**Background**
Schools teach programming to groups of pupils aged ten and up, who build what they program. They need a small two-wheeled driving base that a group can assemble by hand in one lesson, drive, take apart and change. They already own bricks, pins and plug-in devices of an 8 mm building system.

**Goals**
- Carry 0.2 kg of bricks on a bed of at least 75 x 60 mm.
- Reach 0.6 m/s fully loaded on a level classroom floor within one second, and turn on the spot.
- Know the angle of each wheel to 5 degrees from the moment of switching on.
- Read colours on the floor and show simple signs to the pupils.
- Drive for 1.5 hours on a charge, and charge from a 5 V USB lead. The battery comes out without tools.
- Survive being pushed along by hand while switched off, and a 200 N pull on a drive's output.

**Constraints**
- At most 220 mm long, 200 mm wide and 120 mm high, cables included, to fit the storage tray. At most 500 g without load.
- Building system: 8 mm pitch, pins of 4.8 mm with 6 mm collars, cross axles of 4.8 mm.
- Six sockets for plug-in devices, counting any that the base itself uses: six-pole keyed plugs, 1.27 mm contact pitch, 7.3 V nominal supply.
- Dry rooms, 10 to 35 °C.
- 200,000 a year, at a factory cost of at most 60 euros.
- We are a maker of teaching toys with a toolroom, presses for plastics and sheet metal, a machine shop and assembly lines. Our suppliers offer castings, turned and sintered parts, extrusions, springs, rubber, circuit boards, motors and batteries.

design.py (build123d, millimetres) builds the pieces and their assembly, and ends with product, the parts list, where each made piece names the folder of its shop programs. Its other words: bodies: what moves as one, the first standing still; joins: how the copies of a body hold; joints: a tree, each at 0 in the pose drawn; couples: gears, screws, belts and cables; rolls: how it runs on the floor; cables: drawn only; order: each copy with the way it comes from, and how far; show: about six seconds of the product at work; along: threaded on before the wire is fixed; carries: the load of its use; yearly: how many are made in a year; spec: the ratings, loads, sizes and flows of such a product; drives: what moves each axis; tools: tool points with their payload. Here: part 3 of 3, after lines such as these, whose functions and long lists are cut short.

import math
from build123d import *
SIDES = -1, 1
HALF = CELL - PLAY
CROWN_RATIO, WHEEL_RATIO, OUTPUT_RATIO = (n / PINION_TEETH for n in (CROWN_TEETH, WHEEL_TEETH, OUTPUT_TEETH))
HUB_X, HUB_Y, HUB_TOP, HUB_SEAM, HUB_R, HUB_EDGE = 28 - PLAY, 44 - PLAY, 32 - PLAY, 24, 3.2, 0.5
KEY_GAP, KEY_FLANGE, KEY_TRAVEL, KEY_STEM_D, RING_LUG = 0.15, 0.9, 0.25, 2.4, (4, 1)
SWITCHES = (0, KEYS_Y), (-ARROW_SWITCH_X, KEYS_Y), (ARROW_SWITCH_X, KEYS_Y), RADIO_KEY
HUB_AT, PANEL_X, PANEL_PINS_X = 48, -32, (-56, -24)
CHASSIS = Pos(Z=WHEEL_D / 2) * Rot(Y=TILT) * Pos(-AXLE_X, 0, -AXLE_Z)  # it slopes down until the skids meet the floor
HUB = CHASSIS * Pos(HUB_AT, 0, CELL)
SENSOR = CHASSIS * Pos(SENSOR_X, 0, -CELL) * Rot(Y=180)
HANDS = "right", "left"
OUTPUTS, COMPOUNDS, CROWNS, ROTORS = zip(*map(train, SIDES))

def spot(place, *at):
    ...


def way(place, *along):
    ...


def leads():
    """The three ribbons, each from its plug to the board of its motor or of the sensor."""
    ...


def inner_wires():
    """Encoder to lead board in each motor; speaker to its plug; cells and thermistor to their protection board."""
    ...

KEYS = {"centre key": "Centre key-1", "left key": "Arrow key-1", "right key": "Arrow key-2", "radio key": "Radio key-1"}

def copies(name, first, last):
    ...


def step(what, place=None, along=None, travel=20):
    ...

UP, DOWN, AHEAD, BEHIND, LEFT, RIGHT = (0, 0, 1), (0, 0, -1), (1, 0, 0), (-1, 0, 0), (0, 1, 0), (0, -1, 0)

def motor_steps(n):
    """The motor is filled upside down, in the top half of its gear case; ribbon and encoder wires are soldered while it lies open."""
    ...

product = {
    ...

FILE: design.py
    "joints": [
        *[{"name": f"{hand} {name}", "type": "hinge", "on": "chassis", "moves": f"{hand} {name}", "at": spot(places[k], 0, 0, 0), "axis": way(CHASSIS, *LEFT) if name != "rotor" else way(places[k], *UP)}
          for k, hand in enumerate(HANDS) for name, places in (("wheel", OUTPUTS), ("compound gear", COMPOUNDS), ("crown gear", CROWNS), ("rotor", ROTORS))],
        *[{"name": name, "type": "slide", "on": "chassis", "moves": name, "at": spot(HUB, *at, HUB_TOP), "axis": way(HUB, *DOWN), "range": [0, KEY_TRAVEL]} for name, at in zip(KEYS, SWITCHES)],
    ],
    "couples": [{"follows": f"{hand} {follower}", "drive": f"{hand} {driver}", "ratio": ratio, "between": [f"{a}-{n}", f"{b}-{n}"]}
                for n, (hand, side) in enumerate(zip(HANDS, SIDES), 1) for follower, driver, ratio, a, b in (
                    ("compound gear", "wheel", -OUTPUT_RATIO, "Compound gear", "Output gear"), ("crown gear", "compound gear", -WHEEL_RATIO, "Crown gear", "Compound gear"),
                    ("rotor", "crown gear", -side * CROWN_RATIO, "Motor pinion", "Crown gear"))],
    # 10000 rpm and 5 mN m through 54.4 to 1 at 67 %: 184 rpm free, 0.18 N m stalled, 0.85 m/s on the 88 mm wheel
    # with 0.2 kg on the bed, the skids' drag and 1 m/s2 ask 0.03 N m of each wheel; unequal speeds steer
    "drives": [{"joint": f"{hand} wheel", "by": [f"DC motor-{n}", f"Rotor-{n}"], "rated": 0.035, "peak": 0.18, "speed": 1100, "brake": False} for n, hand in enumerate(HANDS, 1)],
    "rolls": {"along": [1, 0, 0], "wheels": [["right wheel", "Tyre-1"], ["left wheel", "Tyre-2"]]},
    # Rails. Pack: two cells in series, 7.3 V, 2.1 Ah, 2 A through its protection switches and the spring contacts; they open at 4.3 A and close again by themselves, and a 7 A fuse backs them up.
    # USB 5 V, 0.5 A charges it between 0 and 60 C of the cells, gently under 10 and over 45; the fourth contact lets the charger watch and balance each cell.
    # 3.3 V, 0.6 A with display and speaker, from the main board's 2 A regulator: the centre key or USB switches it on, and a long press off. The ports' 3.3 V, 0.05 A, has a regulator of its own, which the controller switches and a short folds back.
    # Right motor: bridge of the middle port, on cores 1 and 2 of its ribbon; 0.8 A stalled, limited to 0.9 A, and cut within seconds by the PTC on its lead board. Left motor: the same from the far port.
    # Each encoder: 3.3 V and ground on cores 3 and 4, serial data on 5 and 6; four wires take these on from the lead board. Colour sensor: cores 3 to 6 of the near port's ribbon.
    # Speaker: a plugged lead from the main board's amplifier. No brakes and no fan. The centre key stops the program, which puts the three bridges to sleep.
    # The radio module speaks low-energy Bluetooth only
    "cables": [*leads(), *inner_wires()],
    # Each ribbon is threaded through its sleeve, banded and soldered before the motor or sensor is closed, so that its plug hangs on it from then on; the plugs are listed last
    "order": [
        *motor_steps(1), *motor_steps(2),
        {"group": "battery", "steps": [step("Battery tray-1"), *[step(part, HUB, UP) for part in ("Cell-1", "Cell-2", "Protection board-1", "Thermistor-1", "Battery lid-1")]]},
        {"group": "board", "steps": [
            step("Main board-1"), step([*copies("Port", 1, 6), "USB socket-1"], HUB, UP), *[step([f"Switch-{n}", f"Switch button-{n}"], HUB, UP) for n in range(1, 5)],
            step(["Battery contacts-1", "Speaker socket-1"], HUB, DOWN)]},
        {"group": "hub base", "steps": [step("Hub body-1"), step("Speaker-1", HUB, UP, 25)]},
        # the hub is filled face down, in its cover: ring and keys drop into their openings; the speaker is plugged in while the body is held over the board
        {"group": "hub", "steps": [
            step("Hub cover-1"), *[step(part, HUB, DOWN) for part in ("Light ring-1", list(KEYS.values()), "Light baffle-1", "@board", "Speaker plug-1", "@hub base")],
            step(copies("Hub screw", 1, 4), HUB, DOWN, 35), step("@battery", HUB, DOWN, 25), step("Label-1", HUB, RIGHT)]},
        {"group": "sensor", "steps": [
            step("Sensor shell-1"), *[step(part, SENSOR, DOWN) for part in ("Sensor lens-1", "Sensor hood-1", "Sensor eye-1", "Sensor board-1", "Lead band-3", "Sensor back-1")]]},
        step("Base plate-1"), step(copies("Friction pin", 9, 20), CHASSIS, DOWN),
        *[step(part, CHASSIS, DOWN) for part in ("@motor 1", "@motor 2", "@sensor", copies("Skid block", 1, 2), "Nose beam-1", copies("Friction pin", 23, 24), "Tie beam-1")],
        step(copies("Friction pin", 1, 8), CHASSIS, UP), step(copies("Side panel", 1, 2), CHASSIS, UP), step("@hub", CHASSIS, UP),
        *[step(part, CHASSIS, RIGHT) for part in (copies("Friction pin", 21, 22), "Link-1", "Axle pin-1", "Inner cable clip-1", "Outer cable clip-1", "Axle-1", "@wheel 1")],
        *[step(part, CHASSIS, LEFT) for part in ("Axle-2", "@wheel 2")],
        step(copies("Plug", 1, 3), CHASSIS, BEHIND, 10),
    ],
    "show": [{"move": {"centre key": KEY_TRAVEL}, "seconds": 0.3}, {"move": {"centre key": 0}, "seconds": 0.3}, {"light": True, "seconds": 0.4},
             {"move": {"roll": 280}, "seconds": 2.5}, {"move": {"roll": 0}, "seconds": 2.5}],
    "tools": [{"on": "Base plate-1", "at": spot(CHASSIS, PANEL_X, 0, HALF), "payload_kg": 0.2}],
    "carries": [{"on": ["Base plate-1"], "newtons": 2}],
    "spec": {"grams": 420, "volts": 7.3},
}
